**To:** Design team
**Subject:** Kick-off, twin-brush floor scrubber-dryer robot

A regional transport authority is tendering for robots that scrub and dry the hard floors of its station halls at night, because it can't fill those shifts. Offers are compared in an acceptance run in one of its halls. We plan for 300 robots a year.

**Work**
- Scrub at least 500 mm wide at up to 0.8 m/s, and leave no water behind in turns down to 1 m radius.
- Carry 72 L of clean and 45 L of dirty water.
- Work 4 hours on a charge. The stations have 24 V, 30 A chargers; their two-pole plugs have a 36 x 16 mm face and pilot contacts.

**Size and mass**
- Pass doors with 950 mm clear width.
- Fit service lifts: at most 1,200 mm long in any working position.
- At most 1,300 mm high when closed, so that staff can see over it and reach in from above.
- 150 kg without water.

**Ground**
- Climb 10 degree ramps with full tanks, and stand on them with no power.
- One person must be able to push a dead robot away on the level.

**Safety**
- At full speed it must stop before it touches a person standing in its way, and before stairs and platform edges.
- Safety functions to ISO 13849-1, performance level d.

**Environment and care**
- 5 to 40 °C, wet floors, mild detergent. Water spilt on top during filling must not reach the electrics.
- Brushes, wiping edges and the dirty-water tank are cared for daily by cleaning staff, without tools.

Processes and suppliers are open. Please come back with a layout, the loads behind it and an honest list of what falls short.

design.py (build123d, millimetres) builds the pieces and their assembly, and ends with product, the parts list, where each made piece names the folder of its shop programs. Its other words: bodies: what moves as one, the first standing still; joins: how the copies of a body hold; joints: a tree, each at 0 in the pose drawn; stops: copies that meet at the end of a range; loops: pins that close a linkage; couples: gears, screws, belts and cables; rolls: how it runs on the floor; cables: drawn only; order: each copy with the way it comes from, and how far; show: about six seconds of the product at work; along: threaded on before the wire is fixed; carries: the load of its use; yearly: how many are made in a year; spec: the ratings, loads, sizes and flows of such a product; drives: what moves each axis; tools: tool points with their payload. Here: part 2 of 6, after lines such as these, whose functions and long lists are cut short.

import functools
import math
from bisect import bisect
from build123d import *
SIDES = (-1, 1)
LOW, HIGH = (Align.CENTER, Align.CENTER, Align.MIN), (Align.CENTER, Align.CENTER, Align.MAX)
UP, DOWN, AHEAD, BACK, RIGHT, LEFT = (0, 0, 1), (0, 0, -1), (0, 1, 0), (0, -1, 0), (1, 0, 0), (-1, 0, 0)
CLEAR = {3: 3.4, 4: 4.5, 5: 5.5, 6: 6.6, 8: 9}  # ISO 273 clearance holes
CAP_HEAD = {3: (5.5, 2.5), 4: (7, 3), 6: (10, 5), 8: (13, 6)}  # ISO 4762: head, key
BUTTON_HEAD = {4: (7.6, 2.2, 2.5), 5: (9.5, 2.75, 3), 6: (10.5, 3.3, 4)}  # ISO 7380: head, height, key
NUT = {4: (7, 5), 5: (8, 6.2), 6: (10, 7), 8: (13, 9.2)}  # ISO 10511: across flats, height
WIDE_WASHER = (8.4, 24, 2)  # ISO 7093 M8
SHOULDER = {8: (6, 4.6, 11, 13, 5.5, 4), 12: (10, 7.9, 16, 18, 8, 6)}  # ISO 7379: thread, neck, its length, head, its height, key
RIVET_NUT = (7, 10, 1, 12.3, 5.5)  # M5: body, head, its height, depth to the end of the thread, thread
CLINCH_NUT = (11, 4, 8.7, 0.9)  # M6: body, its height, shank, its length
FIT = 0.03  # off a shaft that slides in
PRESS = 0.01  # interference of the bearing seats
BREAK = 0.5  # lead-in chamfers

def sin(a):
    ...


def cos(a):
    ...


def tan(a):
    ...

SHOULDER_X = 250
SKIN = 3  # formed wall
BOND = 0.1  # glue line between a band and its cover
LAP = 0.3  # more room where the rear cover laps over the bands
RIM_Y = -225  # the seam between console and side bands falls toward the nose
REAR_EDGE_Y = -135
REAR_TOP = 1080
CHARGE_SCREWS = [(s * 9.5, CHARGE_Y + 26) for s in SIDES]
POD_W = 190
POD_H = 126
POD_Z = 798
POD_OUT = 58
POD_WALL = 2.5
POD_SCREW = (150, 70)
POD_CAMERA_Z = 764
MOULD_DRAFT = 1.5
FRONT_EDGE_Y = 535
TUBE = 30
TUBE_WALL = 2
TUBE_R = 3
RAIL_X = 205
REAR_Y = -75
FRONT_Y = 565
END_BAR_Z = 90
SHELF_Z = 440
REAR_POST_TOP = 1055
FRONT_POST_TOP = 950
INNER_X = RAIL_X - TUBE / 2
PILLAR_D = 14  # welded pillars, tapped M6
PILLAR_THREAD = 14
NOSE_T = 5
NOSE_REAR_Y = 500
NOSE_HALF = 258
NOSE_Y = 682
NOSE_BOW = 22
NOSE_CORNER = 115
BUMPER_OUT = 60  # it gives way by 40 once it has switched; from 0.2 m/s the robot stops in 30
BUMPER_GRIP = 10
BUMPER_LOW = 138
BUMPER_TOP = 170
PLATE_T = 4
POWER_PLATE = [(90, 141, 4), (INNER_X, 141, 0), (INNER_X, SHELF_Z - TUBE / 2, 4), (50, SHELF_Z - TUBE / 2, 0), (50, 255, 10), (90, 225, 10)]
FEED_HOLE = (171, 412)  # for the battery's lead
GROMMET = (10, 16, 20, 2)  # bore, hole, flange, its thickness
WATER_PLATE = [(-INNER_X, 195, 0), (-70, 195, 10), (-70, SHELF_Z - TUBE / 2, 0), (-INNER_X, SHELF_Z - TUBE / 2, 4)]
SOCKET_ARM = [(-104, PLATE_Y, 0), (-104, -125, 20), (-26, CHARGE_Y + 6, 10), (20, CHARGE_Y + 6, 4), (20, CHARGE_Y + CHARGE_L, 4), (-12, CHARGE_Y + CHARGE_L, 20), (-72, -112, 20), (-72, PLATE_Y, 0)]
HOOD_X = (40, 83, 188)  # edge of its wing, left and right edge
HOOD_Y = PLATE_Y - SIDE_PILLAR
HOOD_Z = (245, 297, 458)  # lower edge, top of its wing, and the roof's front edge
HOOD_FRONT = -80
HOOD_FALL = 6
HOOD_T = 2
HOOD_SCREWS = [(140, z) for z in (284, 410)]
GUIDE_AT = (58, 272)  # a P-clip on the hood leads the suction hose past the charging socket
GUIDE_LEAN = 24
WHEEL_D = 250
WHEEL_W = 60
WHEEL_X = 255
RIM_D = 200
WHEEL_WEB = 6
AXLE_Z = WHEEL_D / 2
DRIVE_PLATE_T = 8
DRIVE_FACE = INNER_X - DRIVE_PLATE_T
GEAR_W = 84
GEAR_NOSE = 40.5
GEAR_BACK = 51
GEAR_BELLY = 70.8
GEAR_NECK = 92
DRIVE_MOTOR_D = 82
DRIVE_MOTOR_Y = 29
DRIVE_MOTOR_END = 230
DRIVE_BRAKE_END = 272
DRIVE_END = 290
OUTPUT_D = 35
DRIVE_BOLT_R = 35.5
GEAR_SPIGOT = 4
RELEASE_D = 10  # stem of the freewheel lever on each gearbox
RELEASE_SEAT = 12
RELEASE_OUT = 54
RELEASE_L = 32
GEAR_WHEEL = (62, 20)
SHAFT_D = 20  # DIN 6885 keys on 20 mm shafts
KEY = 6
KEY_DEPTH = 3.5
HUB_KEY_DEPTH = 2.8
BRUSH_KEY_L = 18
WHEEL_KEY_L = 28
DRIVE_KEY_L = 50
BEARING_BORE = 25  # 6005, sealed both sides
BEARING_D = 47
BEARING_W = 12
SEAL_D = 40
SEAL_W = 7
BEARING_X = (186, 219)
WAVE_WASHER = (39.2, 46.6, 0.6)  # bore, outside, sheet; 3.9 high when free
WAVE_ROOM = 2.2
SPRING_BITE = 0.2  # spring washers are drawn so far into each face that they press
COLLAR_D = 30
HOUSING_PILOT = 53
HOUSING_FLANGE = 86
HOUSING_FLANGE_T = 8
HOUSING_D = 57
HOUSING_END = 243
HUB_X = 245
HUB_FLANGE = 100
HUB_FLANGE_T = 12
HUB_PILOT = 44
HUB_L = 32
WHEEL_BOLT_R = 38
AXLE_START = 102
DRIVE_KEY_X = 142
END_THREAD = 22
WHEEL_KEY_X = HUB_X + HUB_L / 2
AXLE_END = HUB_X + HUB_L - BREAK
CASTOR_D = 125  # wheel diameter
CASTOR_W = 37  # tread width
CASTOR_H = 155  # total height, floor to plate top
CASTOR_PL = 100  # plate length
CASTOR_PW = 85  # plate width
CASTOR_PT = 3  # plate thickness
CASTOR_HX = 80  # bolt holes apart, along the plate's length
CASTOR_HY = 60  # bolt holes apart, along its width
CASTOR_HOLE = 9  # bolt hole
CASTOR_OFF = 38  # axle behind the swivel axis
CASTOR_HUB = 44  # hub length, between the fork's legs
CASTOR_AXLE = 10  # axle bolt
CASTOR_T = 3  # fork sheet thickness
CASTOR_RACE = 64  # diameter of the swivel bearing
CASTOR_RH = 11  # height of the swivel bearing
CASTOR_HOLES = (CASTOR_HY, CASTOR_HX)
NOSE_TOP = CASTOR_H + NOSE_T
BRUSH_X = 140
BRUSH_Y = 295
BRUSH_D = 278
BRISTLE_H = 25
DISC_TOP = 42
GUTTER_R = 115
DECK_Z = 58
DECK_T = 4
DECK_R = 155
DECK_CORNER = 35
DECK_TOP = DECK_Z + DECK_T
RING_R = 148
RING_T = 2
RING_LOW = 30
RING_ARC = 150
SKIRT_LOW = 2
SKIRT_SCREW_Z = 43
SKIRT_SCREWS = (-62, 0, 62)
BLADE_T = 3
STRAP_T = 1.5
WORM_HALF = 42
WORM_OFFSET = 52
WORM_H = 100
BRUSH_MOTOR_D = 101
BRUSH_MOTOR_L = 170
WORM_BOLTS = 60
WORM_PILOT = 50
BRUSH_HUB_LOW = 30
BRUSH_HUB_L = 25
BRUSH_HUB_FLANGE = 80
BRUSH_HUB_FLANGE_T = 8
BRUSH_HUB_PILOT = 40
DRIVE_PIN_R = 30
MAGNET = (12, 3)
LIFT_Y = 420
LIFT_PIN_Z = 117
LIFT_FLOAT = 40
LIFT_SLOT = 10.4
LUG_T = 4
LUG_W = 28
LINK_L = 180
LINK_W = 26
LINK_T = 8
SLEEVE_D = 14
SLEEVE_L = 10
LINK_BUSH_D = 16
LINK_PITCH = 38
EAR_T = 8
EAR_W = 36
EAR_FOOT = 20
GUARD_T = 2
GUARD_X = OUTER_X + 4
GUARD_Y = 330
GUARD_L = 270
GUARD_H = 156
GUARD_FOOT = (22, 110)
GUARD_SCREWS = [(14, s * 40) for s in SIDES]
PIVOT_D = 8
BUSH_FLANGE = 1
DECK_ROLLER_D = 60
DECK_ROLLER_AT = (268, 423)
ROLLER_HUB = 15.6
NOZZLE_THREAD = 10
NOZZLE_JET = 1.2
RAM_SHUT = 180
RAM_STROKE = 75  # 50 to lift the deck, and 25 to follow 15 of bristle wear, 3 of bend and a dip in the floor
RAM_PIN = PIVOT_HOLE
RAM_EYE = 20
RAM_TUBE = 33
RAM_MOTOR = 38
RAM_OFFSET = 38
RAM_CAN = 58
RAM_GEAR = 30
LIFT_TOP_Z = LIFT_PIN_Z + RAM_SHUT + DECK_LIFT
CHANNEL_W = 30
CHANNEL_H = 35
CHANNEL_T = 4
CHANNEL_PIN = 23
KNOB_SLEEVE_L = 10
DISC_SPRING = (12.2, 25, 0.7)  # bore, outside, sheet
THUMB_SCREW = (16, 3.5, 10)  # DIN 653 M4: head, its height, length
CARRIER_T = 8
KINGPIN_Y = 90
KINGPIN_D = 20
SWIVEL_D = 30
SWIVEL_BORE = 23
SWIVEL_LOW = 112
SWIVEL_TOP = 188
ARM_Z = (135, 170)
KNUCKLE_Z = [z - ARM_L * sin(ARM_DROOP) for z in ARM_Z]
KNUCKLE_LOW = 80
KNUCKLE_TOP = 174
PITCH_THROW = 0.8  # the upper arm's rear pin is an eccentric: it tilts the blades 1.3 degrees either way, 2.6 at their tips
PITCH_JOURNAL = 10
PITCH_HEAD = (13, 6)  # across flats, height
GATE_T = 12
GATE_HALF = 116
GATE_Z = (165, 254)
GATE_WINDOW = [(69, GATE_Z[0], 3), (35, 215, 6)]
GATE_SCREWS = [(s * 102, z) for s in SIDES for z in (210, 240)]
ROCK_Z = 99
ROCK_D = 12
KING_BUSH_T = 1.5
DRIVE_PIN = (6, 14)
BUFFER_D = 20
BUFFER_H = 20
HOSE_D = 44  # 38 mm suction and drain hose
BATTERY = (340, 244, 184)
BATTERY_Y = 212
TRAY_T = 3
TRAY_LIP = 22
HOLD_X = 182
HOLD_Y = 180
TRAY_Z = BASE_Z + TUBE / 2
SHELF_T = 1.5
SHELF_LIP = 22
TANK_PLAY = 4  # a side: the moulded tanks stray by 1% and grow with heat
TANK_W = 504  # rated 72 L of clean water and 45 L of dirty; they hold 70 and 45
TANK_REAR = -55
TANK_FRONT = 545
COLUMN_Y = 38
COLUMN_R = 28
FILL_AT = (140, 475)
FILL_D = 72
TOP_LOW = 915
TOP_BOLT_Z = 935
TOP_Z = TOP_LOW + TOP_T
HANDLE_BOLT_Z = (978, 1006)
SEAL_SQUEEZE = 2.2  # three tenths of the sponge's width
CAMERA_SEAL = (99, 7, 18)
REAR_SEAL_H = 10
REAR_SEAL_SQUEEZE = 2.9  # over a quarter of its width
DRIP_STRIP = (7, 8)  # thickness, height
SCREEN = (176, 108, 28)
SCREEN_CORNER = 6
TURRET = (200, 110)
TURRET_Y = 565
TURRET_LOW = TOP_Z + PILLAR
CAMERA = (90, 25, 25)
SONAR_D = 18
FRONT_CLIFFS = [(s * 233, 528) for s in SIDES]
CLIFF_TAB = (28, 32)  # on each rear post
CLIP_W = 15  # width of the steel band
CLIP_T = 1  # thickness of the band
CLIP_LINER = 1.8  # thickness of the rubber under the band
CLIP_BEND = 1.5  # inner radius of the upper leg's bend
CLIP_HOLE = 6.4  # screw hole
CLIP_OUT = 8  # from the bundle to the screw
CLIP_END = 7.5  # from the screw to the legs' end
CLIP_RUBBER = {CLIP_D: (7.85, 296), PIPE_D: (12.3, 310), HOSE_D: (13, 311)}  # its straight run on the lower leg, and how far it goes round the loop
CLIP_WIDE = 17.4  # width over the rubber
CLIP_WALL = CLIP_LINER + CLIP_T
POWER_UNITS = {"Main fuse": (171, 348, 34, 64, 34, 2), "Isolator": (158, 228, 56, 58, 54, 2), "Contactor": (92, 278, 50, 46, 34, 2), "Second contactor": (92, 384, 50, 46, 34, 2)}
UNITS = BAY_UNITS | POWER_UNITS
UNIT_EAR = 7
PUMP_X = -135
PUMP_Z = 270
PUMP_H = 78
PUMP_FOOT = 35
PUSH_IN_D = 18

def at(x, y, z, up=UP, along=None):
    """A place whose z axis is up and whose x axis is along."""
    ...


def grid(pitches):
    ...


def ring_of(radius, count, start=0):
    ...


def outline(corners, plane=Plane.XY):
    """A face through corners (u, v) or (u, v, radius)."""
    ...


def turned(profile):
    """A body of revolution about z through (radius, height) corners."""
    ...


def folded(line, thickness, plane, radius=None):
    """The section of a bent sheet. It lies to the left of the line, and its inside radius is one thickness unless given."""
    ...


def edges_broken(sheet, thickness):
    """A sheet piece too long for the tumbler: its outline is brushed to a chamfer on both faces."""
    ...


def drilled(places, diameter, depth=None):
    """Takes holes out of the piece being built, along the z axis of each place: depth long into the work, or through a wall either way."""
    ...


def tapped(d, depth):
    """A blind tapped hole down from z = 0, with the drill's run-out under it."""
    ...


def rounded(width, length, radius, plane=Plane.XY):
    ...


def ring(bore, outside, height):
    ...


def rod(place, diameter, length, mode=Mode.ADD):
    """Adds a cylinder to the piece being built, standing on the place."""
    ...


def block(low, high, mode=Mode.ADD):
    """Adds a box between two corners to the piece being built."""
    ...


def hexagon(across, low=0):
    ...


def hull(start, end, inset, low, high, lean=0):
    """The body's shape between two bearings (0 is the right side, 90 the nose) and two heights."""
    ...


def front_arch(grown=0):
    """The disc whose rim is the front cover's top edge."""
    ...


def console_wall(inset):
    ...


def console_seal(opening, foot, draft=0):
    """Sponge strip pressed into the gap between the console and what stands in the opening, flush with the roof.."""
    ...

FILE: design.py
def make_screen_seal():
    return console_seal("screen", SCREEN_PLACE * rounded(SCREEN[0] - 2 * SEAL_SQUEEZE, SCREEN[1] - 2 * SEAL_SQUEEZE, SCREEN_CORNER - SEAL_SQUEEZE))


def make_turret_seal():
    return console_seal("turret", Pos(0, TURRET_Y, TURRET_LOW) * rounded(TURRET[0] - 2 * SEAL_SQUEEZE, TURRET[1] - 2 * SEAL_SQUEEZE, TURRET_CORNER - SEAL_SQUEEZE), MOULD_DRAFT)


def make_camera_seal():
    """It hangs from the front camera's underside, and shuts the turret's notch below it.."""
    with BuildPart() as seal:
        Box(*CAMERA_SEAL, align=HIGH)
    return seal.part


def make_filler_seal():
    return console_seal("filler", Face(Wire.make_circle(FILL_D / 2 - SEAL_SQUEEZE, Plane((*FILL_AT, TOP_Z)))))


def make_rear_seal():
    """It shuts the lap between rear cover and console, flush with the cover's edge, so that water runs off over the cover. Its hollow is drawn solid"""
    top = REAR_TOP - BREAK
    with BuildPart() as seal:
        add(hull(236, 304, SKIN - LAP + BOND, 200, 1110))
        block((-SHOULDER_X, REAR_EDGE_Y, top - REAR_SEAL_H), (SHOULDER_X, 2 * RIM_Y, top), Mode.INTERSECT)
        add(console_wall(REAR_SEAL_SQUEEZE), mode=Mode.SUBTRACT)
    return seal.part


def make_drip_strip():
    """It is stuck to the console's nose and presses on the front cover's top edge, so that what the well drains falls outside the cover.."""
    thick, high = DRIP_STRIP
    with BuildPart() as strip:
        extrude(Plane.XZ.offset(-FRONT_EDGE_Y) * (front_arch(high - SEAL_SQUEEZE) - front_arch(-SEAL_SQUEEZE)), 200, dir=AHEAD)
        add(console_wall(-thick), mode=Mode.INTERSECT)
        add(console_wall(-BOND), mode=Mode.SUBTRACT)
    return strip.part


def pod_form(inset):
    """Bowed across, deepest under its sloping top. Its rim lies on y = 0 and it stands out toward -y."""
    half, past = POD_W / 2 - inset, 12
    with BuildPart() as form:
        for z, out in ((-POD_H / 2 - 2, POD_OUT - 22), (POD_H / 2, POD_OUT + 8)):
            with BuildSketch(Plane.XY.offset(z)):
                with BuildLine():
                    ThreePointArc((-half, inset - 8), (0, inset - out), (half, inset - 8))
                    Polyline((half, inset - 8), (half + 1, past), (-half - 1, past), (-half, inset - 8))
                make_face()
        loft(ruled=True)
        split(bisect_by=Plane((0, 0, POD_H / 2 - past * tan(29) / 4), z_dir=(0, -sin(29), cos(29))).offset(-inset), keep=Keep.BOTTOM)
        split(bisect_by=Plane((0, 0, -POD_H / 2), z_dir=(0, sin(MOULD_DRAFT), cos(MOULD_DRAFT))).offset(inset))
        split(bisect_by=Plane((0, 2, 0), z_dir=BACK))
        fillet([e for e in form.edges() if e.center().Y < 1], 5 - inset)
    return form.part


def pod_room():
    """The hollow round the screw bosses, and the rear camera's window.."""
    with BuildPart() as room:
        add(pod_form(POD_WALL))
        for x, z in grid(POD_SCREW):
            boss = turned([(1.7, 0), (3.9, 0), (3.9 + 50 * tan(0.6), 50), (1.7 - 50 * tan(0.6), 50)])
            add(boss.moved(at(x, 0, z, BACK)), mode=Mode.SUBTRACT)
        extrude(rounded(CAMERA[0] - 8, CAMERA[1] - 5, 6, Plane((0, -10, POD_CAMERA_Z - POD_Z), RIGHT, BACK)), POD_OUT, dir=BACK, taper=1)
    return room.part


def make_camera_pod():
    with BuildPart() as pod:
        add(pod_form(0))
        add(pod_room(), mode=Mode.SUBTRACT)
        split(bisect_by=Plane.XZ)
    return pod.part


# ======== Standard parts

def socket_screw(d, length, head, key):
    top = head[-1][1]
    with BuildPart() as screw:
        add(turned([(0, -length), (0.4 * d, -length), (d / 2, 0.1 * d - length), (d / 2, 0), *head, (0, top)]))
        extrude(hexagon(key, top), 0.55 * top, dir=DOWN, mode=Mode.SUBTRACT)
    return screw.part


def make_cap_screw(d, length):
    head, key = CAP_HEAD[d]
    return socket_screw(d, length, [(head / 2, 0), (head / 2, 0.9 * d), (head / 2 - 0.1 * d, d)], key)


def make_button_screw(d, length):
    head, height, key = BUTTON_HEAD[d]
    return socket_screw(d, length, [(head / 2, 0), (head / 2, 0.15 * height), (0.39 * head, 0.68 * height), (0.25 * head, height)], key)


def make_tapping_screw():
    with BuildPart() as screw:
        add(turned([(0, -13), (0.4, -13), (2.1, -9.6), (2.1, 0), (4, 0), (4, 2), (2.6, 3.5), (0, 3.5)]))
        for x, y in ((2, 0.5), (0.5, 2)):
            block((-x, -y, 1.5), (x, y, 4), Mode.SUBTRACT)
    return screw.part


def make_end_screw():
    """It only keeps a hub or the swivel on its shaft; the keys carry the torque."""
    with BuildPart() as screw:
        add(turned([(0, -20), (3.4, -20), (4, -19.4), (4, 0), (0, 0)]))
        extrude(hexagon(NUT[8][0]), 5.3)
    return screw.part


def make_shoulder_screw(d, length):
    """ISO 7379: the shoulder stands on z = 0, the thread under it."""
    size, neck, tail, head, height, key = SHOULDER[d]
    r, top, relief = (d - FIT) / 2, length + height, tail / 6
    with BuildPart() as screw:
        add(turned([(0, -tail), (0.4 * size, -tail), (size / 2, 0.1 * size - tail), (size / 2, -relief - 0.7), (neck / 2, -relief), (neck / 2, 0), (r, 0), (r, length),
                    (head / 2, length), (head / 2, top - BREAK), (head / 2 - BREAK, top), (0, top)]))
        extrude(hexagon(key, top), 0.6 * height, dir=DOWN, mode=Mode.SUBTRACT)
    return screw.part


def make_square_nut():
    """DIN 557, M10. The knuckle's flanges keep it from turning."""
    with BuildPart() as nut:
        Box(17, 17, 8, align=LOW)
        drilled([Pos()], 10)
    return nut.part


def clip_screw(d):
    """From the middle of a P-clip's loop to its screw."""
    return d / 2 + CLIP_OUT


def make_clip_band(d):
    r, b, end = d / 2 + CLIP_LINER + CLIP_T / 2, CLIP_BEND + CLIP_T / 2, clip_screw(d) + CLIP_END  # to the middle of the band: the loop, the upper leg's bend
    zl, zu = r + CLIP_T / 2, 1.5 * CLIP_T + 0.2
    fall = math.asin((zl - zu - b) / (r + b))
    xb = (r + b) * math.cos(fall)
    deg = math.degrees(fall)
    with BuildPart() as band:
        with BuildLine(Plane.XZ) as path:
            Line((end, CLIP_T / 2), (0, CLIP_T / 2))
            CenterArc((0, zl), r, -90, -270 - deg)
            CenterArc((xb, zu + b), b, 180 - deg, 90 + deg)
            Line((xb, zu), (end, zu))
        with BuildSketch(Plane(origin=(end, 0, CLIP_T / 2), x_dir=(0, 1, 0), z_dir=(-1, 0, 0))):
            Rectangle(CLIP_W, CLIP_T)
        sweep(path=path.line)
        with Locations((clip_screw(d), 0)):
            Cylinder(CLIP_HOLE / 2, 10, mode=Mode.SUBTRACT)
        fillet(band.edges().filter_by(Axis.Z).group_by(Axis.X)[-1], 0.4 * CLIP_W)  # the legs' rounded ends
    return band.part


def make_clip_liner(d):
    zl, (run, arc) = d / 2 + CLIP_WALL, CLIP_RUBBER[d]
    with BuildPart() as liner:
        with BuildSketch(Plane.YZ) as channel:  # a channel that grips the band's edges
            with Locations((0, (CLIP_T + CLIP_LINER - 0.8) / 2)):
                Rectangle(CLIP_WIDE, CLIP_T + CLIP_LINER + 0.8)
            with Locations((0, CLIP_T / 2)):
                Rectangle(CLIP_W + 0.1, CLIP_T + 0.1, mode=Mode.SUBTRACT)
            with Locations((0, -0.5)):
                Rectangle(CLIP_W - 4, 1.2, mode=Mode.SUBTRACT)
        extrude(amount=run)
        revolve(channel.sketch, axis=Axis((0, 0, zl), (0, 1, 0)), revolution_arc=arc)
        split(bisect_by=Plane.XY)  # the screw presses the lips flat on the face below
    return liner.part


def make_hose_clamp(cuff):
    """DIN 3017 worm drive, drawn tight on a cuff."""
    r = cuff / 2 - 0.5
    with BuildPart() as clamp:
        add(ring(2 * r, 2 * r + 1.4, 9).moved(Pos(0, 0, -4.5)))
        block((r + 0.2, -8, -4.5), (r + 10, 8, 4.5))
        extrude(Plane.XZ.offset(8) * Pos(r + 5.5, 0) * hexagon(7), 8, dir=BACK)
    return clamp.part


def make_lock_nut(d):
    across, height = NUT[d]
    with BuildPart() as nut:
        extrude(hexagon(across), 0.75 * height)
        rod(Pos(), 0.94 * across, height)
        drilled([Pos()], d)
    return nut.part


def make_panel_nut(d, across):
    with BuildPart() as nut:
        extrude(hexagon(across), 5)
        drilled([Pos()], d)
    return nut.part


def make_rivet_nut():
    """Closed, so that no air leaks through it. The bulge behind the wall is left out"""
    body, head, height, length, thread = RIVET_NUT
    with BuildPart() as nut:
        add(turned([(2.8, height), (head / 2, height), (head / 2, 0), (body / 2, 0), (body / 2, -length - 4), (0, -length - 4), (0, -length - 3), (2.5, -length - 3), (2.5, thread - length), (2.8, thread - length)]))
    return nut.part


def make_clinch_nut():
    body, height, shank, length = CLINCH_NUT
    with BuildPart() as nut:
        add(turned([(3, -length), (shank / 2, -length), (shank / 2, 0), (body / 2, 0), (body / 2, height), (3, height)]))
    return nut.part


def make_washer(bore, outside, thickness):
    with BuildPart() as washer:
        add(ring(bore, outside, thickness))
    return washer.part


def make_wave_washer():
    """Three waves; it lies between z = 0 and the far side of its room."""
    bore, outside, sheet = WAVE_WASHER
    wave = (WAVE_ROOM - sheet) / 2 + SPRING_BITE
    rims = [Edge.make_spline([(d / 2 * cos(a), d / 2 * sin(a), wave * (1 + cos(3 * a)) - SPRING_BITE) for a in range(0, 360, 10)], periodic=True) for d in (bore, outside)]
    with BuildPart() as washer:
        extrude(Face.make_surface_from_curves(*rims), sheet, dir=UP)
    return washer.part


def make_disc_spring():
    """DIN 2093 C 25, 1.6 high when free. Its inner edge lies on z = 0."""
    bore, outside, sheet = DISC_SPRING
    high = (KNOB_SLEEVE_L - CARRIER_T) / 2 + SPRING_BITE
    with BuildPart() as disc:
        add(turned([(bore / 2, 0), (outside / 2, high - sheet), (outside / 2, high), (bore / 2, sheet)]))
    return disc.part


def make_wing_nut():
    """DIN 315, M5."""
    with BuildPart() as nut:
        Cone(5, 4, 6.5, align=LOW)
        for s in SIDES:
            extrude(outline([(s * 3, 1.5), (s * 12.5, 8, 3), (s * 12.5, 13, 2), (s * 8, 13, 2), (s * 3, 6.5)], Plane.XZ), 1, both=True)
        drilled([Pos()], 5)
    return nut.part


def make_thumb_screw():
    """It holds the squeegee's end flaps. Its knurling is left out"""
    head, high, length = THUMB_SCREW
    with BuildPart() as screw:
        add(turned([(0, -length), (1.6, -length), (2, 0.4 - length), (2, 0), (head / 2, 0), (head / 2, high - BREAK), (head / 2 - BREAK, high), (0, high)]))
    return screw.part


def make_drive_pin():
    """Its three grooves, whose ridges bite into the hole, are left out"""
    r, length = DRIVE_PIN[0] / 2, DRIVE_PIN[1]
    with BuildPart() as pin:
        add(turned([(0, 0), (r - 0.6, 0), (r, 0.6), (r, length - 0.6), (r - 0.6, length), (0, length)]))
    return pin.part


def make_key(length):
    """It lies on the floor of its keyway in a shaft along z."""
    with BuildPart() as key:
        with BuildSketch(Plane.YZ.offset(SHAFT_D / 2 - KEY_DEPTH)):
            SlotOverall(length, KEY, rotation=90)
        extrude(amount=KEY)
    return key.part


def make_bush(bore, outside, length, flange, thickness=BUSH_FLANGE):
    """The flange lies under z = 0."""
    r, end = bore / 2 + FIT, length - thickness
    with BuildPart() as bush:
        add(turned([(r, -thickness), (flange / 2, -thickness), (flange / 2, 0), (outside / 2, 0), (outside / 2, end - BREAK), (outside / 2 - 0.3, end), (r, end)]))
    return bush.part


def make_buffer(tapped_top):
    with BuildPart() as buffer:
        rod(Pos(), BUFFER_D, BUFFER_H)
        rod(at(0, 0, 0, DOWN), 6, 8)
        if tapped_top:
            drilled([Pos(0, 0, BUFFER_H)], 6, 8)
    return buffer.part


def make_actuator_case():
    """Rear pin along y at the origin, the rod toward +z.."""
    case = RAM_EYE * 3 / 4
    with BuildPart() as ram:
        block((-RAM_EYE / 2, -RAM_EYE / 2, -RAM_EYE / 2), (RAM_EYE / 2, RAM_EYE / 2, case))
        with BuildSketch(Plane.XY.offset(case)):
            SlotCenterPoint((-RAM_OFFSET / 2, 0), (0, 0), RAM_MOTOR + 2)
        extrude(amount=RAM_GEAR)
        rod(Pos(0, 0, case), RAM_TUBE, RAM_SHUT - 2 * case)
        rod(Pos(-RAM_OFFSET, 0, case + RAM_GEAR), RAM_MOTOR, RAM_CAN)
        rod(Pos(0, 0, RAM_STROKE - 1), RAM_EYE + 0.1, RAM_SHUT, Mode.SUBTRACT)
        drilled([at(0, 0, 0, AHEAD)], RAM_PIN)
    return ram.part


def make_actuator_rod():
    with BuildPart() as ram:
        rod(Pos(0, 0, RAM_STROKE - RAM_SHUT), RAM_EYE, RAM_SHUT - RAM_STROKE + RAM_EYE / 2)
        drilled([at(0, 0, 0, AHEAD)], RAM_PIN)
    return ram.part


# ======== Frame

def square_tube(length, holes=()):
    """Along z from 0; the holes (height, diameter) go across it along x."""
    with BuildPart() as tube:
        with BuildSketch():
            RectangleRounded(TUBE, TUBE, TUBE_R)
            RectangleRounded(TUBE - 2 * TUBE_WALL, TUBE - 2 * TUBE_WALL, TUBE_R - TUBE_WALL, mode=Mode.SUBTRACT)
        extrude(amount=length)
        for z, diameter in holes:
            drilled([at(0, 0, z, RIGHT)], diameter)
    return tube.part


REAR_POST_LOW = END_BAR_Z - TUBE / 2
SLEEVE_HOLE = PILLAR_D + 0.2  # a pillar is welded through each post, for the top deck's screw
CROSS_TUBES = [(REAR_Y, END_BAR_Z), (REAR_Y, SHELF_Z), (REAR_Y, REAR_POST_TOP - TUBE / 2), (LIFT_Y - 5, SHELF_Z), (FRONT_Y, NOSE_TOP + TUBE / 2), (FRONT_Y, SHELF_Z), (FRONT_Y, TOP_LOW - TUBE / 2)]


def make_rear_post():
    return square_tube(REAR_POST_TOP - REAR_POST_LOW, [(TOP_BOLT_Z - REAR_POST_LOW, SLEEVE_HOLE), *[(z - REAR_POST_LOW, CLEAR[6]) for z in HANDLE_BOLT_Z]])


def make_front_post():
    return square_tube(FRONT_POST_TOP - NOSE_TOP, [(TOP_BOLT_Z - NOSE_TOP, SLEEVE_HOLE)])


def make_side_rail():
    return square_tube(FRONT_Y - REAR_Y - TUBE)


def make_cross_tube():
    return square_tube(2 * INNER_X)


def make_kingpin_tube():
    return square_tube(2 * INNER_X, [(INNER_X, KINGPIN_D + 0.1)])


def make_pillar(length):
    r = PILLAR_D / 2
    with BuildPart() as pillar:
        add(turned([(0, 0), (r, 0), (r, length - BREAK), (r - BREAK, length), (0, length)]))
        if length > PILLAR_THREAD:
            add(tapped(6, PILLAR_THREAD).moved(Pos(0, 0, length)), mode=Mode.SUBTRACT)
        else:
            drilled([Pos()], 6)
    return pillar.part


def make_drive_plate():
    rear, front, low, top = REAR_Y + TUBE / 2, KINGPIN_Y - TUBE / 2, REAR_POST_LOW - AXLE_Z, TRAY_Z - AXLE_Z
    with BuildPart() as plate:
        extrude(outline([(rear, low), (-rear, low, 20), (front, 0, 20), (front, top), (rear, top)]), DRIVE_PLATE_T)
        drilled([Pos()], HOUSING_PILOT + 0.3)
        drilled([Pos(*p) for p in ring_of(DRIVE_BOLT_R, 4, 45)], CLEAR[6])
    return plate.part


def nose_edge(out):
    """The nose plate's outline, grown by out."""
    half, bow = NOSE_HALF + out, (NOSE_HALF ** 2 + NOSE_BOW ** 2) / (2 * NOSE_BOW)
    with BuildSketch() as edge:
        with Locations((0, NOSE_Y - bow)):
            Circle(bow + out)
        add(outline([(-half, 300), (half, 300), (half, 800), (-half, 800)]), mode=Mode.INTERSECT)
        fillet([v for v in edge.vertices() if v.Y > NOSE_REAR_Y], NOSE_CORNER + out)
        split(bisect_by=Plane((0, NOSE_REAR_Y, 0), z_dir=AHEAD))
    return edge.face()


def make_nose_plate():
    with BuildPart() as plate:
        extrude(nose_edge(0), NOSE_T, dir=UP)
        drilled([Pos(x, FRONT_Y + y) for x, y in grid(CASTOR_HOLES)], CLEAR[8])
        drilled([Pos(s * RAIL_X, FRONT_Y) for s in SIDES], 8)  # the posts drain
        drilled([Pos(*p) for p in FRONT_CLIFFS], SONAR_D + 0.5)
    return plate.part


def make_bumper():
    """Its hollow chamber is drawn solid"""
    with BuildPart() as bumper:
        extrude(Pos(0, 0, BUMPER_LOW) * nose_edge(BUMPER_OUT), BUMPER_TOP - BUMPER_LOW, dir=UP)
        fillet([e for e in bumper.edges() if e.center().Y > NOSE_REAR_Y + 1], 9)
        extrude(nose_edge(-BUMPER_GRIP), BUMPER_TOP, dir=UP, mode=Mode.SUBTRACT)
        extrude(Pos(0, 0, CASTOR_H) * nose_edge(0), NOSE_T, dir=UP, mode=Mode.SUBTRACT)
    return bumper.part


def unit_holes(name):
    _, _, width, height, *_ = UNITS[name]
    return [(0, s * (height / 2 + UNIT_EAR)) if height > width else (s * (width / 2 + UNIT_EAR), 0) for s in SIDES]


def unit_screws(units):
    return [(x + u, z + v) for name, (x, z, *_) in units.items() for u, v in unit_holes(name)]


PUMP_SCREWS = [(PUMP_X + s * PUMP_FOOT, PUMP_Z + PUMP_H / 2) for s in SIDES]


def make_power_plate():
    with BuildPart() as plate:
        extrude(outline(POWER_PLATE), PLATE_T)
        drilled([Pos(*p) for p in unit_screws(POWER_UNITS)], 4)
        drilled([Pos(*FEED_HOLE)], GROMMET[1])
        drilled([Pos(*p) for p in GATE_SCREWS[2:]], CLEAR[6])
    return plate.part


def make_water_plate():
    with BuildPart() as plate:
        extrude(outline(WATER_PLATE), PLATE_T)
        drilled([Pos(*p) for p in PUMP_SCREWS], 4)
        drilled([Pos(*p) for p in GATE_SCREWS[:2]], CLEAR[6])
    return plate.part


def make_socket_arm():
    """It carries the charging socket, so that the plug's pull goes into the frame."""
    with BuildPart() as arm:
        extrude(outline(SOCKET_ARM), PLATE_T)
        drilled([Pos(*p) for p in CHARGE_SCREWS], 3)
    return arm.part


def make_cliff_tab():
    half, reach = CLIFF_TAB[0] / 2, CLIFF_TAB[1] / 2
    with BuildPart() as tab:
        extrude(outline([(-half, -reach, 8), (half, -reach, 8), (half, reach), (-half, reach)]), PLATE_T)
        drilled([Pos()], SONAR_D + 0.5)
    return tab.part


HOSE_GUIDE = at(GUIDE_AT[0], HOOD_Y - HOOD_T, GUIDE_AT[1], BACK, (cos(GUIDE_LEAN), 0, -sin(GUIDE_LEAN)))
GUIDE_HOLE = HOSE_GUIDE * Pos(clip_screw(HOSE_D), 0)


def make_power_hood():
    """What drips from the hoses and the bay's partition runs off it, behind the fuse and the contactors."""
    (wing, left, right), (low, shoulder, top) = HOOD_X, HOOD_Z
    eaves = top - (HOOD_FRONT - HOOD_Y) * tan(HOOD_FALL)
    with BuildPart() as hood:
        extrude(folded([(HOOD_Y, low), (HOOD_Y, eaves), (HOOD_FRONT, top)], HOOD_T, Plane.YZ.offset(left)), right - left, dir=RIGHT)
        extrude(outline([(left, low), (left, shoulder + left - wing), (wing, shoulder, 10), (wing, low, 10)], Plane.XZ.offset(-HOOD_Y)), HOOD_T, dir=BACK)
        drilled([at(x, HOOD_Y - HOOD_T, z, BACK) for x, z in HOOD_SCREWS], CLEAR[6], HOOD_T)
        drilled([GUIDE_HOLE], CLINCH_NUT[2], HOOD_T)
    return hood.part


def make_battery_tray():
    half = BATTERY[1] / 2 + 2 * TRAY_T + BREAK
    with BuildPart() as tray:
        extrude(folded([(-half, TRAY_LIP), (-half, 0), (half, 0), (half, TRAY_LIP)], TRAY_T, Plane.YZ), RAIL_X, both=True)
        drilled([Pos(s * HOLD_X, HOLD_Y - BATTERY_Y) for s in SIDES], CLEAR[6])
        for x in (-80, 80):
            extrude(Pos(x, 0) * rounded(120, 150, 20), TRAY_T, mode=Mode.SUBTRACT)
    return tray.part


def make_tank_shelf():
    """Its four lips seat the clean tank."""
    half, reach = TANK_W / 2 + SHELF_T + TANK_PLAY, (TANK_FRONT - TANK_REAR) / 2 + SHELF_T + TANK_PLAY
    with BuildPart() as shelf:
        for u, v, plane in ((half, reach - 4, Plane.XZ), (reach, INNER_X - 10, Plane.YZ)):
            extrude(folded([(-u, SHELF_LIP), (-u, 0), (u, 0), (u, SHELF_LIP)], SHELF_T, plane), v, both=True)
        drilled([Pos(s * HOLD_X, HOLD_Y - (TANK_FRONT + TANK_REAR) / 2) for s in SIDES], 14)  # for the line's driver; in service a hex key reaches the battery's screws from the side
        drilled([Pos(0, COLUMN_Y - (TANK_FRONT + TANK_REAR) / 2)], 2 * COLUMN_R)
    return shelf.part


def channel(length, pins, diameter):
    """Steel channel along z, its back on y = 0."""
    with BuildPart() as bar:
        block((-CHANNEL_W / 2, 0, 0), (CHANNEL_W / 2, CHANNEL_H, length))
        block((CHANNEL_T - CHANNEL_W / 2, CHANNEL_T, 0), (CHANNEL_W / 2 - CHANNEL_T, CHANNEL_H, length), Mode.SUBTRACT)
        for z in pins:
            drilled([at(CHANNEL_W / 2, CHANNEL_PIN, z, RIGHT)], diameter, CHANNEL_T)
            drilled([at(-CHANNEL_W / 2, CHANNEL_PIN, z, LEFT)], diameter, CHANNEL_T)
    return bar.part


HANGER_LOW = LIFT_TOP_Z - 12

def make_actuator_hanger():
    return channel(SHELF_Z - TUBE / 2 - HANGER_LOW, [LIFT_TOP_Z - HANGER_LOW], RAM_PIN)


# ======== Wheels

def on_axle(side, x):
    return at(side * x, 0, AXLE_Z, (side, 0, 0), AHEAD)


def hub_keyway(low, high):
    block((0, -KEY / 2, low), (SHAFT_D / 2 + HUB_KEY_DEPTH, KEY / 2, high), Mode.SUBTRACT)


def make_wheel_motor():
    """Right-angle gear motor with brake and encoder; the hollow shaft lies along x and either face mounts."""
    with BuildPart() as motor:
        extrude(outline([(-GEAR_BACK, -GEAR_NOSE, 14), (GEAR_NOSE, -GEAR_NOSE, 14), (GEAR_BELLY, 0, 25), (GEAR_BELLY, GEAR_NECK), (DRIVE_MOTOR_Y - DRIVE_MOTOR_D / 2 - 2, GEAR_NECK), (-GEAR_BACK, GEAR_NOSE, 20)], Plane.YZ), GEAR_W / 2, both=True)
        for end, d in ((DRIVE_MOTOR_END, DRIVE_MOTOR_D), (DRIVE_BRAKE_END, DRIVE_MOTOR_D - 8), (DRIVE_END, DRIVE_MOTOR_D - 26)):
            rod(Pos(0, DRIVE_MOTOR_Y, GEAR_NECK), d, end - GEAR_NECK)
        drilled([at(0, -GEAR_BACK, 0, BACK)], RELEASE_D + 0.1, RELEASE_SEAT)
        block((-16, DRIVE_MOTOR_Y - 55, DRIVE_MOTOR_END - 40), (16, DRIVE_MOTOR_Y, DRIVE_MOTOR_END - 16))  # sockets
        for s in SIDES:
            face = at(s * GEAR_W / 2, 0, 0, (s, 0, 0))
            add(ring(SEAL_D, BEARING_D - 0.2, GEAR_SPIGOT).moved(face))
            drilled([face * Pos(*p) for p in ring_of(DRIVE_BOLT_R, 4, 45)], 6, 18)
        for d, length in ((OUTPUT_D, GEAR_W), GEAR_WHEEL):
            rod(at(-length / 2 - 0.05, 0, 0, RIGHT), d + 0.1, length + 0.1, Mode.SUBTRACT)
    return motor.part


def make_release_lever():
    """It stands out under the rear cover. Turned up, it takes the gearing out of mesh, so that the robot can be pushed with no power; its switch then bars driving."""
    with BuildPart() as lever:
        rod(Pos(0, 0, -RELEASE_SEAT), RELEASE_D, RELEASE_SEAT + RELEASE_OUT)
        with BuildSketch(Plane.XY.offset(RELEASE_OUT)):
            SlotCenterPoint((RELEASE_L / 2, 0), (0, 0), RELEASE_D + 2)
        extrude(amount=-8)
    return lever.part


def make_wheel_motor_output():
    with BuildPart() as sleeve:
        add(ring(SHAFT_D, OUTPUT_D, GEAR_W))
        add(ring(SHAFT_D, *GEAR_WHEEL).moved(Pos(0, 0, (GEAR_W - GEAR_WHEEL[1]) / 2)))
        hub_keyway(0, GEAR_W)
    return sleeve.part


AXLE_STEPS = [(SHAFT_D - FIT, DRIVE_FACE), (BEARING_BORE + PRESS, BEARING_X[0] + BEARING_W), (COLLAR_D, BEARING_X[1]), (BEARING_BORE + PRESS, HUB_X), (SHAFT_D - FIT, AXLE_END)]  # diameter, where it ends


def axle_profile(stock=0):
    """Stock is left on the diameter of the bearing seats, for grinding."""
    corners, start = [], AXLE_START
    for k, (d, end) in enumerate(AXLE_STEPS):
        r, lead_in = (d + stock * (k % 2)) / 2, BREAK + stock / 2 * (k % 2)
        corners += [(r - lead_in, start), (r, start + lead_in)] if k <= 2 else [(r, start)]
        corners += [(r, end - lead_in), (r - lead_in, end)] if k >= 2 else [(r, end)]
        start = end
    return [(r, x - AXLE_START) for r, x in [(0, AXLE_START), *corners, (0, AXLE_END)]]


def make_axle():
    with BuildPart() as axle:
        add(turned(axle_profile()))
        for x, length in ((DRIVE_KEY_X, DRIVE_KEY_L), (WHEEL_KEY_X, WHEEL_KEY_L)):
            add(make_key(length).moved(Pos(0, 0, x - AXLE_START)), mode=Mode.SUBTRACT)
        add(tapped(8, END_THREAD).moved(Pos(0, 0, AXLE_END - AXLE_START)), mode=Mode.SUBTRACT)
    return axle.part


def housing_profile():
    """From the flange's face."""
    bore, seat, end, pilot = (BEARING_D + PRESS) / 2, BEARING_X[1] + BEARING_W + WAVE_ROOM - INNER_X, HOUSING_END - INNER_X, BREAK - DRIVE_PLATE_T
    return [(bore + BREAK, pilot), (HOUSING_PILOT / 2 - BREAK, pilot), (HOUSING_PILOT / 2, pilot + BREAK), (HOUSING_PILOT / 2, 0), (HOUSING_FLANGE / 2, 0), (HOUSING_FLANGE / 2, HOUSING_FLANGE_T),
            (HOUSING_D / 2, HOUSING_FLANGE_T), (HOUSING_D / 2, end - BREAK), (HOUSING_D / 2 - BREAK, end), (SEAL_D / 2 + BREAK, end), (SEAL_D / 2, end - BREAK), (SEAL_D / 2, seat), (bore, seat), (bore, pilot + BREAK)]


def make_bearing_housing():
    with BuildPart() as housing:
        add(turned(housing_profile()))
        drilled([Pos(*p, HOUSING_FLANGE_T) for p in ring_of(DRIVE_BOLT_R, 4, 45)], CLEAR[6], HOUSING_FLANGE_T)
    return housing.part


def make_shaft_seal():
    with BuildPart() as seal:
        add(turned([(BEARING_BORE / 2, 1), (BEARING_BORE / 2 + 2, 1), (BEARING_BORE / 2 + 2, SEAL_W - 2), (SEAL_D / 2 - 2, SEAL_W - 2), (SEAL_D / 2 - 2, 0), (SEAL_D / 2, 0), (SEAL_D / 2, SEAL_W), (BEARING_BORE / 2, SEAL_W)]))
    return seal.part


def hub_profile(pilot, length, flange, low, high):
    """A pilot over the whole length, with a flange from low to high."""
    r, bore = pilot / 2, SHAFT_D / 2
    near = [(r - BREAK, 0), (r, BREAK), (r, low)] if low else []
    return [(bore + BREAK, 0), *near, (flange / 2, low), (flange / 2, high), (r, high), (r, length - BREAK), (r - BREAK, length), (bore + BREAK, length), (bore, length - BREAK), (bore, BREAK)]


WHEEL_HUB = (HUB_PILOT - 0.1, HUB_L, HUB_FLANGE, 0, HUB_FLANGE_T)


def make_wheel_hub():
    with BuildPart() as hub:
        add(turned(hub_profile(*WHEEL_HUB)))
        hub_keyway(0, HUB_L)
        drilled([Pos(*p) for p in ring_of(WHEEL_BOLT_R, 4, 45)], 8)
    return hub.part


def make_wheel_rim():
    web, half, r = HUB_X + HUB_FLANGE_T - WHEEL_X, WHEEL_W / 2, RIM_D / 2
    with BuildPart() as rim:
        add(turned([(HUB_PILOT / 2, web), (r - 6, web, 5), (r - 4, -half), (r, -half), (r, half), (r - 4, half), (r - 6, web + WHEEL_WEB, 5), (HUB_PILOT / 2, web + WHEEL_WEB)]))
        drilled([Pos(*p) for p in ring_of(WHEEL_BOLT_R, 4, 45)], CLEAR[8])
    return rim.part


def make_tyre():
    half = WHEEL_W / 2
    with BuildPart() as tyre:
        add(turned([(RIM_D / 2, -half), (WHEEL_D / 2, -half, 12), (WHEEL_D / 2, half, 12), (RIM_D / 2, half)]))
    return tyre.part


def make_castor_plate():
    with BuildPart() as plate:
        with Locations((0, 0, -CASTOR_PT / 2)):
            Box(CASTOR_PL, CASTOR_PW, CASTOR_PT)
        fillet(plate.edges().filter_by(Axis.Z), 2.5 * CASTOR_PT)
        with GridLocations(CASTOR_HX, CASTOR_HY, 2, 2):
            Hole(CASTOR_HOLE / 2)
        with Locations((0, 0, -CASTOR_PT)):  # upper ball race
            Cone(0.36 * CASTOR_RACE, 0.46 * CASTOR_RACE, 0.45 * CASTOR_RH, rotation=(180, 0, 0), align=(Align.CENTER, Align.CENTER, Align.MIN))
        floor = CASTOR_PT + CASTOR_RH + CASTOR_T
        with Locations((0, 0, -floor / 2 - 0.2)):  # king pin, riveted under the fork
            Cylinder(CASTOR_AXLE / 2 + 1, floor + 0.4 - CASTOR_PT)
        with Locations((0, 0, -floor - 0.2)):
            Cone(0.8 * CASTOR_AXLE + 1, 0.6 * CASTOR_AXLE, 0.3 * CASTOR_AXLE, rotation=(180, 0, 0), align=(Align.CENTER, Align.CENTER, Align.MIN))
        Cylinder(0.8 * CASTOR_AXLE, CASTOR_PT, mode=Mode.SUBTRACT)  # the pin's head lies sunk in the plate
    return plate.part


def make_castor_fork():
    top, axle = -CASTOR_PT - CASTOR_RH, CASTOR_D / 2 - CASTOR_H
    with BuildPart() as fork:
        with BuildSketch(Plane.YZ):  # bent sheet: a crown and two legs
            with Locations((0, top - CASTOR_H)):
                RectangleRounded(CASTOR_HUB + 2 * CASTOR_T, 2 * CASTOR_H, 2.5 * CASTOR_T)
                RectangleRounded(CASTOR_HUB, 2 * CASTOR_H - 2 * CASTOR_T, 1.5 * CASTOR_T, mode=Mode.SUBTRACT)
        extrude(amount=2 * CASTOR_D, both=True)
        with BuildSketch(Plane.XZ):  # outline from the side
            with Locations((-CASTOR_OFF, axle)):
                Circle(1.3 * CASTOR_AXLE)
            with Locations((0, top - CASTOR_RH / 2)):
                Rectangle(CASTOR_RACE, CASTOR_RH)
            make_hull()
        extrude(amount=CASTOR_D, both=True, mode=Mode.INTERSECT)
        with Locations((0, 0, top)):  # lower ball race
            Cone(CASTOR_RACE / 2, 0.46 * CASTOR_RACE, 0.5 * CASTOR_RH, align=(Align.CENTER, Align.CENTER, Align.MIN))
        with Locations((0, 0, top)):
            Cylinder(CASTOR_AXLE / 2 + 1.1, 3 * CASTOR_RH, mode=Mode.SUBTRACT)
        with Locations(Location((-CASTOR_OFF, 0, axle), (90, 0, 0))):
            Cylinder(CASTOR_AXLE / 2, CASTOR_HUB + 2 * CASTOR_T + 1.6 * CASTOR_AXLE)
        for side in (-1, 1):  # bolt head and nut
            with BuildSketch(Plane((-CASTOR_OFF, side * (CASTOR_HUB / 2 + CASTOR_T), axle), (1, 0, 0), (0, side, 0))):
                RegularPolygon(0.8 * CASTOR_AXLE, 6, major_radius=False)
            extrude(amount=0.65 * CASTOR_AXLE)
    return fork.part


def make_castor_wheel():
    with BuildPart() as wheel:
        with Locations(Location((-CASTOR_OFF, 0, CASTOR_D / 2 - CASTOR_H), (90, 0, 0))):
            Cylinder(CASTOR_D / 2, CASTOR_W)
        fillet(wheel.edges().filter_by(GeomType.CIRCLE), 0.16 * CASTOR_W)
        for side in (-1, 1):
            with Locations(Location((-CASTOR_OFF, side * CASTOR_W / 2, CASTOR_D / 2 - CASTOR_H), (90, 0, 0))):
                Cylinder(0.38 * CASTOR_D, 0.06 * CASTOR_W, mode=Mode.SUBTRACT)  # the rim lies in from the tread
                Cylinder(0.33 * CASTOR_D, 0.6 * CASTOR_W, mode=Mode.SUBTRACT)
        with Locations(Location((-CASTOR_OFF, 0, CASTOR_D / 2 - CASTOR_H), (90, 0, 0))):
            Cylinder(0.9 * CASTOR_AXLE + 2, CASTOR_HUB - 0.4)
            Cylinder(CASTOR_AXLE / 2 + 0.1, 2 * CASTOR_HUB, mode=Mode.SUBTRACT)
    return wheel.part


# ======== Brush deck

def on_brush(side, z):
    """The right brush's gear motor is the left one's, turned half round."""
    return at(side * BRUSH_X, BRUSH_Y, z, UP, (-side, 0, 0))


def ring_place(side, turn=0, radius=0, z=0):
    return on_brush(side, z) * Rot(0, 0, 180 + turn) * at(radius, 0, 0, RIGHT)


DECK_HALF = BRUSH_X + DECK_R
NOZZLES = [(s * BRUSH_X, BRUSH_Y - GUTTER_R) for s in SIDES]
GUARDS = [at(s * GUARD_X, GUARD_Y, DECK_TOP, UP, (s, 0, 0)) for s in SIDES]
GUARD_HOLES = [guard * Pos(*p) for guard in GUARDS for p in GUARD_SCREWS]


def deck_plate_as_cut():
    with BuildPart() as deck:
        extrude(outline([(-DECK_HALF, BRUSH_Y - DECK_R, DECK_R), (DECK_HALF, BRUSH_Y - DECK_R, DECK_R), (DECK_HALF, BRUSH_Y + DECK_R, DECK_CORNER), (-DECK_HALF, BRUSH_Y + DECK_R, DECK_CORNER)]), DECK_T)
        drilled([on_brush(s, 0) for s in SIDES], WORM_PILOT + 0.3)
        drilled([on_brush(s, 0) * Pos(*p) for s in SIDES for p in grid((WORM_BOLTS, WORM_BOLTS))], CLEAR[6])
        drilled([Pos(s * DECK_ROLLER_AT[0], DECK_ROLLER_AT[1]) for s in SIDES], 6.1)
        drilled([Pos(*p) for p in NOZZLES], NOZZLE_THREAD + 0.5)
        drilled([Pos(0, 0, -DECK_Z) * p for p in GUARD_HOLES], 4)
    return deck.part


def make_deck_plate():
    return edges_broken(deck_plate_as_cut(), DECK_T)


def rolled(radius, thickness, low, high, arc, screws, screw_z, hole):
    """A strip rolled about z, its middle on +x."""
    with BuildPart() as strip:
        revolve(outline([(radius, low), (radius + thickness, low), (radius + thickness, high), (radius, high)], Plane.XZ.rotated((0, 0, -arc / 2))), Axis.Z, arc)
        drilled([Rot(0, 0, turn) * at(radius, 0, screw_z, RIGHT) for turn in screws], hole)
    return strip.part


SKIRT_R = RING_R + RING_T
SKIRT_RING = (RING_R, RING_T, RING_LOW, DECK_Z, RING_ARC, SKIRT_SCREWS, SKIRT_SCREW_Z, CLEAR[4])
SKIRT = (SKIRT_R, BLADE_T, SKIRT_LOW, DECK_Z - 5, RING_ARC, SKIRT_SCREWS, SKIRT_SCREW_Z, CLEAR[4])
SKIRT_STRAP = (SKIRT_R + BLADE_T, STRAP_T, SKIRT_SCREW_Z - 10, SKIRT_SCREW_Z + 10, RING_ARC, SKIRT_SCREWS, SKIRT_SCREW_Z, CLEAR[4])


def make_skirt_ring():
    return rolled(*SKIRT_RING)


def make_skirt():
    return rolled(*SKIRT)


def make_skirt_strap():
    return edges_broken(rolled(*SKIRT_STRAP), STRAP_T)


def make_link_ear():
    with BuildPart() as ear:
        with BuildSketch():
            Rectangle(EAR_W, EAR_FOOT + LINK_PITCH, align=(Align.CENTER, Align.MIN))
            with Locations((0, EAR_FOOT + LINK_PITCH)):
                Circle(EAR_W / 2)
        extrude(amount=EAR_T)
        drilled([Pos(0, EAR_FOOT), Pos(0, EAR_FOOT + LINK_PITCH)], 8)
    return ear.part


def make_deck_link():
    with BuildPart() as link:
        with BuildSketch():
            SlotCenterToCenter(LINK_L, LINK_W)
        extrude(amount=LINK_T)
        drilled([Pos(s * LINK_L / 2, 0) for s in SIDES], LINK_BUSH_D)
    return link.part


def make_link_guard():
    """Its foot points along +x, away from the links."""
    (toe, wide), half = GUARD_FOOT, GUARD_L / 2
    with BuildPart() as guard:
        extrude(folded([(0, GUARD_H), (0, 0), (toe, 0)], GUARD_T, Plane.XZ), wide / 2, both=True)
        extrude(outline([(-half, 2 * GUARD_T, 10), (half, 2 * GUARD_T, 10), (half, GUARD_H, 10), (-half, GUARD_H, 10)], Plane.YZ), GUARD_T, dir=RIGHT)
        drilled([Pos(*p) for p in GUARD_SCREWS], CLEAR[4])
    return guard.part


def make_link_sleeve():
    return make_washer(WIDE_WASHER[0], SLEEVE_D - FIT, SLEEVE_L)


def make_lift_lug():
    """The deck hangs from the top of the slot. At work the rod is right out, and the deck floats 25 down and 15 up on its own 20 kg."""
    pin = LIFT_PIN_Z - DECK_TOP
    with BuildPart() as lug:
        with BuildSketch():
            Rectangle(LUG_W, pin, align=(Align.CENTER, Align.MIN))
            with Locations((0, pin)):
                Circle(LUG_W / 2)
            with Locations((0, pin - LIFT_FLOAT / 2)):
                SlotCenterToCenter(LIFT_FLOAT, LIFT_SLOT, rotation=90, mode=Mode.SUBTRACT)
        extrude(amount=LUG_T)
    return lug.part


BRUSH_SHAFT_LOW, BRUSH_KEY_Z = BRUSH_HUB_LOW + BREAK - DECK_TOP, BRUSH_HUB_LOW + BRUSH_HUB_L / 2


def make_brush_motor():
    """Worm gear motor, its mounting face on z = 0."""
    axis = WORM_H / 2 + 2
    with BuildPart() as motor:
        extrude(outline([(-WORM_HALF, -WORM_HALF, 10), (WORM_HALF, -WORM_HALF, 10), (WORM_HALF, WORM_OFFSET + 34), (-WORM_HALF, WORM_OFFSET + 34, 10)]), WORM_H)
        chamfer(motor.faces().sort_by(Axis.Z)[-1].edges(), 5)
        rod(at(0, 0, 0, DOWN), WORM_PILOT, DECK_T - 1)
        add(turned([(0, 0), (BRUSH_MOTOR_D / 2, 0), (BRUSH_MOTOR_D / 2, BRUSH_MOTOR_L, 8), (0, BRUSH_MOTOR_L)]).moved(at(WORM_HALF, WORM_OFFSET, axis, RIGHT)))
        rod(Pos(0, 0, -DECK_T), BEARING_BORE + 0.1, WORM_H - 10, Mode.SUBTRACT)
        drilled([at(*p, 0, DOWN) for p in grid((WORM_BOLTS, WORM_BOLTS))], 6, 16)
    return motor.part


def make_brush_shaft():
    shoulder = BRUSH_HUB_LOW + BRUSH_HUB_L - DECK_TOP
    with BuildPart() as shaft:
        rod(Pos(0, 0, shoulder), BEARING_BORE, WORM_H - 10 - DECK_T - 0.1 - shoulder)
        rod(Pos(0, 0, BRUSH_SHAFT_LOW), SHAFT_D - FIT, shoulder - BRUSH_SHAFT_LOW)
        add(make_key(BRUSH_KEY_L).moved(Pos(0, 0, BRUSH_KEY_Z - DECK_TOP)), mode=Mode.SUBTRACT)
        drilled([at(0, 0, BRUSH_SHAFT_LOW, DOWN)], 8, END_THREAD)
    return shaft.part


BRUSH_HUB = (BRUSH_HUB_PILOT - 0.3, BRUSH_HUB_L, BRUSH_HUB_FLANGE, DISC_TOP - BRUSH_HUB_LOW, DISC_TOP - BRUSH_HUB_LOW + BRUSH_HUB_FLANGE_T)


def make_brush_hub():
    with BuildPart() as hub:
        add(turned(hub_profile(*BRUSH_HUB)))
        hub_keyway(0, BRUSH_HUB_L)
        drilled([Pos(*p) for p in ring_of(DRIVE_PIN_R, 3, 60)], DRIVE_PIN[0])
    return hub.part


def make_brush_disc():
    """Water falls into the undercut gutter and runs through to the bristles; magnets in the top face hold the disc on its hub."""
    r = BRUSH_D / 2 - 4
    with BuildPart() as disc:
        add(turned([(BRUSH_HUB_PILOT / 2, BRISTLE_H), (r, BRISTLE_H), (r, DISC_TOP, 3), (GUTTER_R + 4.5, DISC_TOP), (GUTTER_R + 6, DISC_TOP - 8), (GUTTER_R - 6, DISC_TOP - 8), (GUTTER_R - 9, DISC_TOP),
                    (BRUSH_HUB_PILOT / 2 + 1, DISC_TOP), (BRUSH_HUB_PILOT / 2, DISC_TOP - 1)]))
        drilled([Pos(*p, DISC_TOP) for p in ring_of(DRIVE_PIN_R, 3, 60)], DRIVE_PIN[0] + 0.4, 9)
        drilled([Pos(*p, DISC_TOP) for p in ring_of(DRIVE_PIN_R, 3)], *MAGNET)
        drilled([Pos(*p, DISC_TOP) for p in ring_of(GUTTER_R, 6)], 8)
    return disc.part


def make_magnet():
    with BuildPart() as magnet:
        rod(Pos(), *MAGNET)
    return magnet.part


def make_bristles():
    with BuildPart() as bristles:
        add(turned([(BRUSH_D / 4, 0), (BRUSH_D / 2, 0), (BRUSH_D / 2 - 6, BRISTLE_H), (BRUSH_D / 4, BRISTLE_H)]))
        drilled([Pos(*p) for p in ring_of(GUTTER_R, 6)], 8)
    return bristles.part


def make_nozzle():
    """Its jet takes 0.55 bar at 0.5 L/min, where the tubes differ by less than 0.01, so both brushes get the same; for less water the valve pulses.
    Its check valve, which keeps the tubes from siphoning, is left out"""
    with BuildPart() as nozzle:
        extrude(hexagon(PUSH_IN_D), 6)
        rod(Pos(0, 0, -11), NOZZLE_THREAD, 11)
        rod(Pos(), PUSH_IN_D - 2, 26)
        drilled([Pos(0, 0, 26)], 5, 35)
        drilled([Pos()], NOZZLE_JET)
    return nozzle.part


def roller_profile(diameter, height, dish):
    """It turns on the shoulder of a screw whose head lies in the dish."""
    bore, r = PIVOT_D / 2 + 0.1, diameter / 2
    top = [(dish / 2 + 3, height), (dish / 2, ROLLER_HUB)] if height > ROLLER_HUB else []
    return [(bore, 0), (r, 0, 4), (r, height, 4), *top, (bore, ROLLER_HUB)]


def make_deck_roller():
    with BuildPart() as roller:
        add(turned(roller_profile(DECK_ROLLER_D, ROLLER_HUB, 0)))
    return roller.part


# ======== Squeegee

KINGPIN_LOW = SWIVEL_LOW - KING_BUSH_T
KINGPIN_L = TRAY_Z - BREAK - KINGPIN_LOW


def make_kingpin():
    """It passes through both walls of its tube, and is plug-welded at the top with 309L wire, dressed flush."""
    r = KINGPIN_D / 2 - FIT / 2
    with BuildPart() as pin:
        add(turned([(0, 0), (r - BREAK, 0), (r, BREAK), (r, KINGPIN_L - BREAK), (r - BREAK, KINGPIN_L), (0, KINGPIN_L)]))
        add(tapped(8, END_THREAD).moved(at(0, 0, 0, DOWN)), mode=Mode.SUBTRACT)
    return pin.part


def make_swivel_boss():
    r, length = SWIVEL_BORE / 2, SWIVEL_TOP - SWIVEL_LOW
    with BuildPart() as boss:
        add(turned([(r + BREAK, 0), (SWIVEL_D / 2, 0), (SWIVEL_D / 2, length), (r + BREAK, length), (r, length - BREAK), (r, BREAK)]))
    return boss.part


def make_swivel_channel():
    return channel(SWIVEL_TOP - SWIVEL_LOW, [z - SWIVEL_LOW for z in ARM_Z], PIVOT_D)


def make_knuckle():
    with BuildPart() as knuckle:
        add(channel(KNUCKLE_TOP - KNUCKLE_LOW, [KNUCKLE_Z[0] - KNUCKLE_LOW], PIVOT_D))
        for s, d in zip(SIDES, (6.1, PITCH_JOURNAL + 0.1)):
            drilled([at(s * CHANNEL_W / 2, CHANNEL_PIN, KNUCKLE_Z[1] + PITCH_THROW - KNUCKLE_LOW, (s, 0, 0))], d, CHANNEL_T)
        drilled([at(0, 0, ROCK_Z - KNUCKLE_LOW, BACK)], SHOULDER[ROCK_D][0] + 0.1, CHANNEL_T)
    return knuckle.part


PITCH_TAIL = SHOULDER[PIVOT_D][2]
PITCH_STEPS = (CHANNEL_T, CHANNEL_W - CHANNEL_T, CHANNEL_W + BREAK)  # where the eccentric, the journal and the head begin


def make_pitch_pin():
    """A spanner on its head sets the blades' tilt; its nut then clamps the eccentric's end face to the knuckle."""
    eccentric, journal, head = PITCH_STEPS
    with BuildPart() as pin:
        add(turned([(0, -PITCH_TAIL), (3 - BREAK, -PITCH_TAIL), (3, BREAK - PITCH_TAIL), (3, eccentric), (0, eccentric)]))
        rod(Pos(0, -PITCH_THROW, eccentric), PIVOT_D - FIT, journal - eccentric)
        rod(Pos(0, 0, journal), PITCH_JOURNAL, head - journal)
        extrude(hexagon(PITCH_HEAD[0], head), PITCH_HEAD[1])
    return pin.part


def make_swing_gate():
    """The rising upper arm runs into its window, which narrows the swing to 11 degrees; raised, the beam would meet a tyre at 14."""
    low, top = GATE_Z
    side = [(GATE_HALF, top, 8), (GATE_HALF, low + 28, 20), (GATE_HALF - 28, low, 8), *GATE_WINDOW]
    with BuildPart() as gate:
        extrude(outline(side + [(-x, z, r) for x, z, r in side[::-1]]), GATE_T)
        drilled([Pos(*p) for p in GATE_SCREWS], CLEAR[6])
    return gate.part
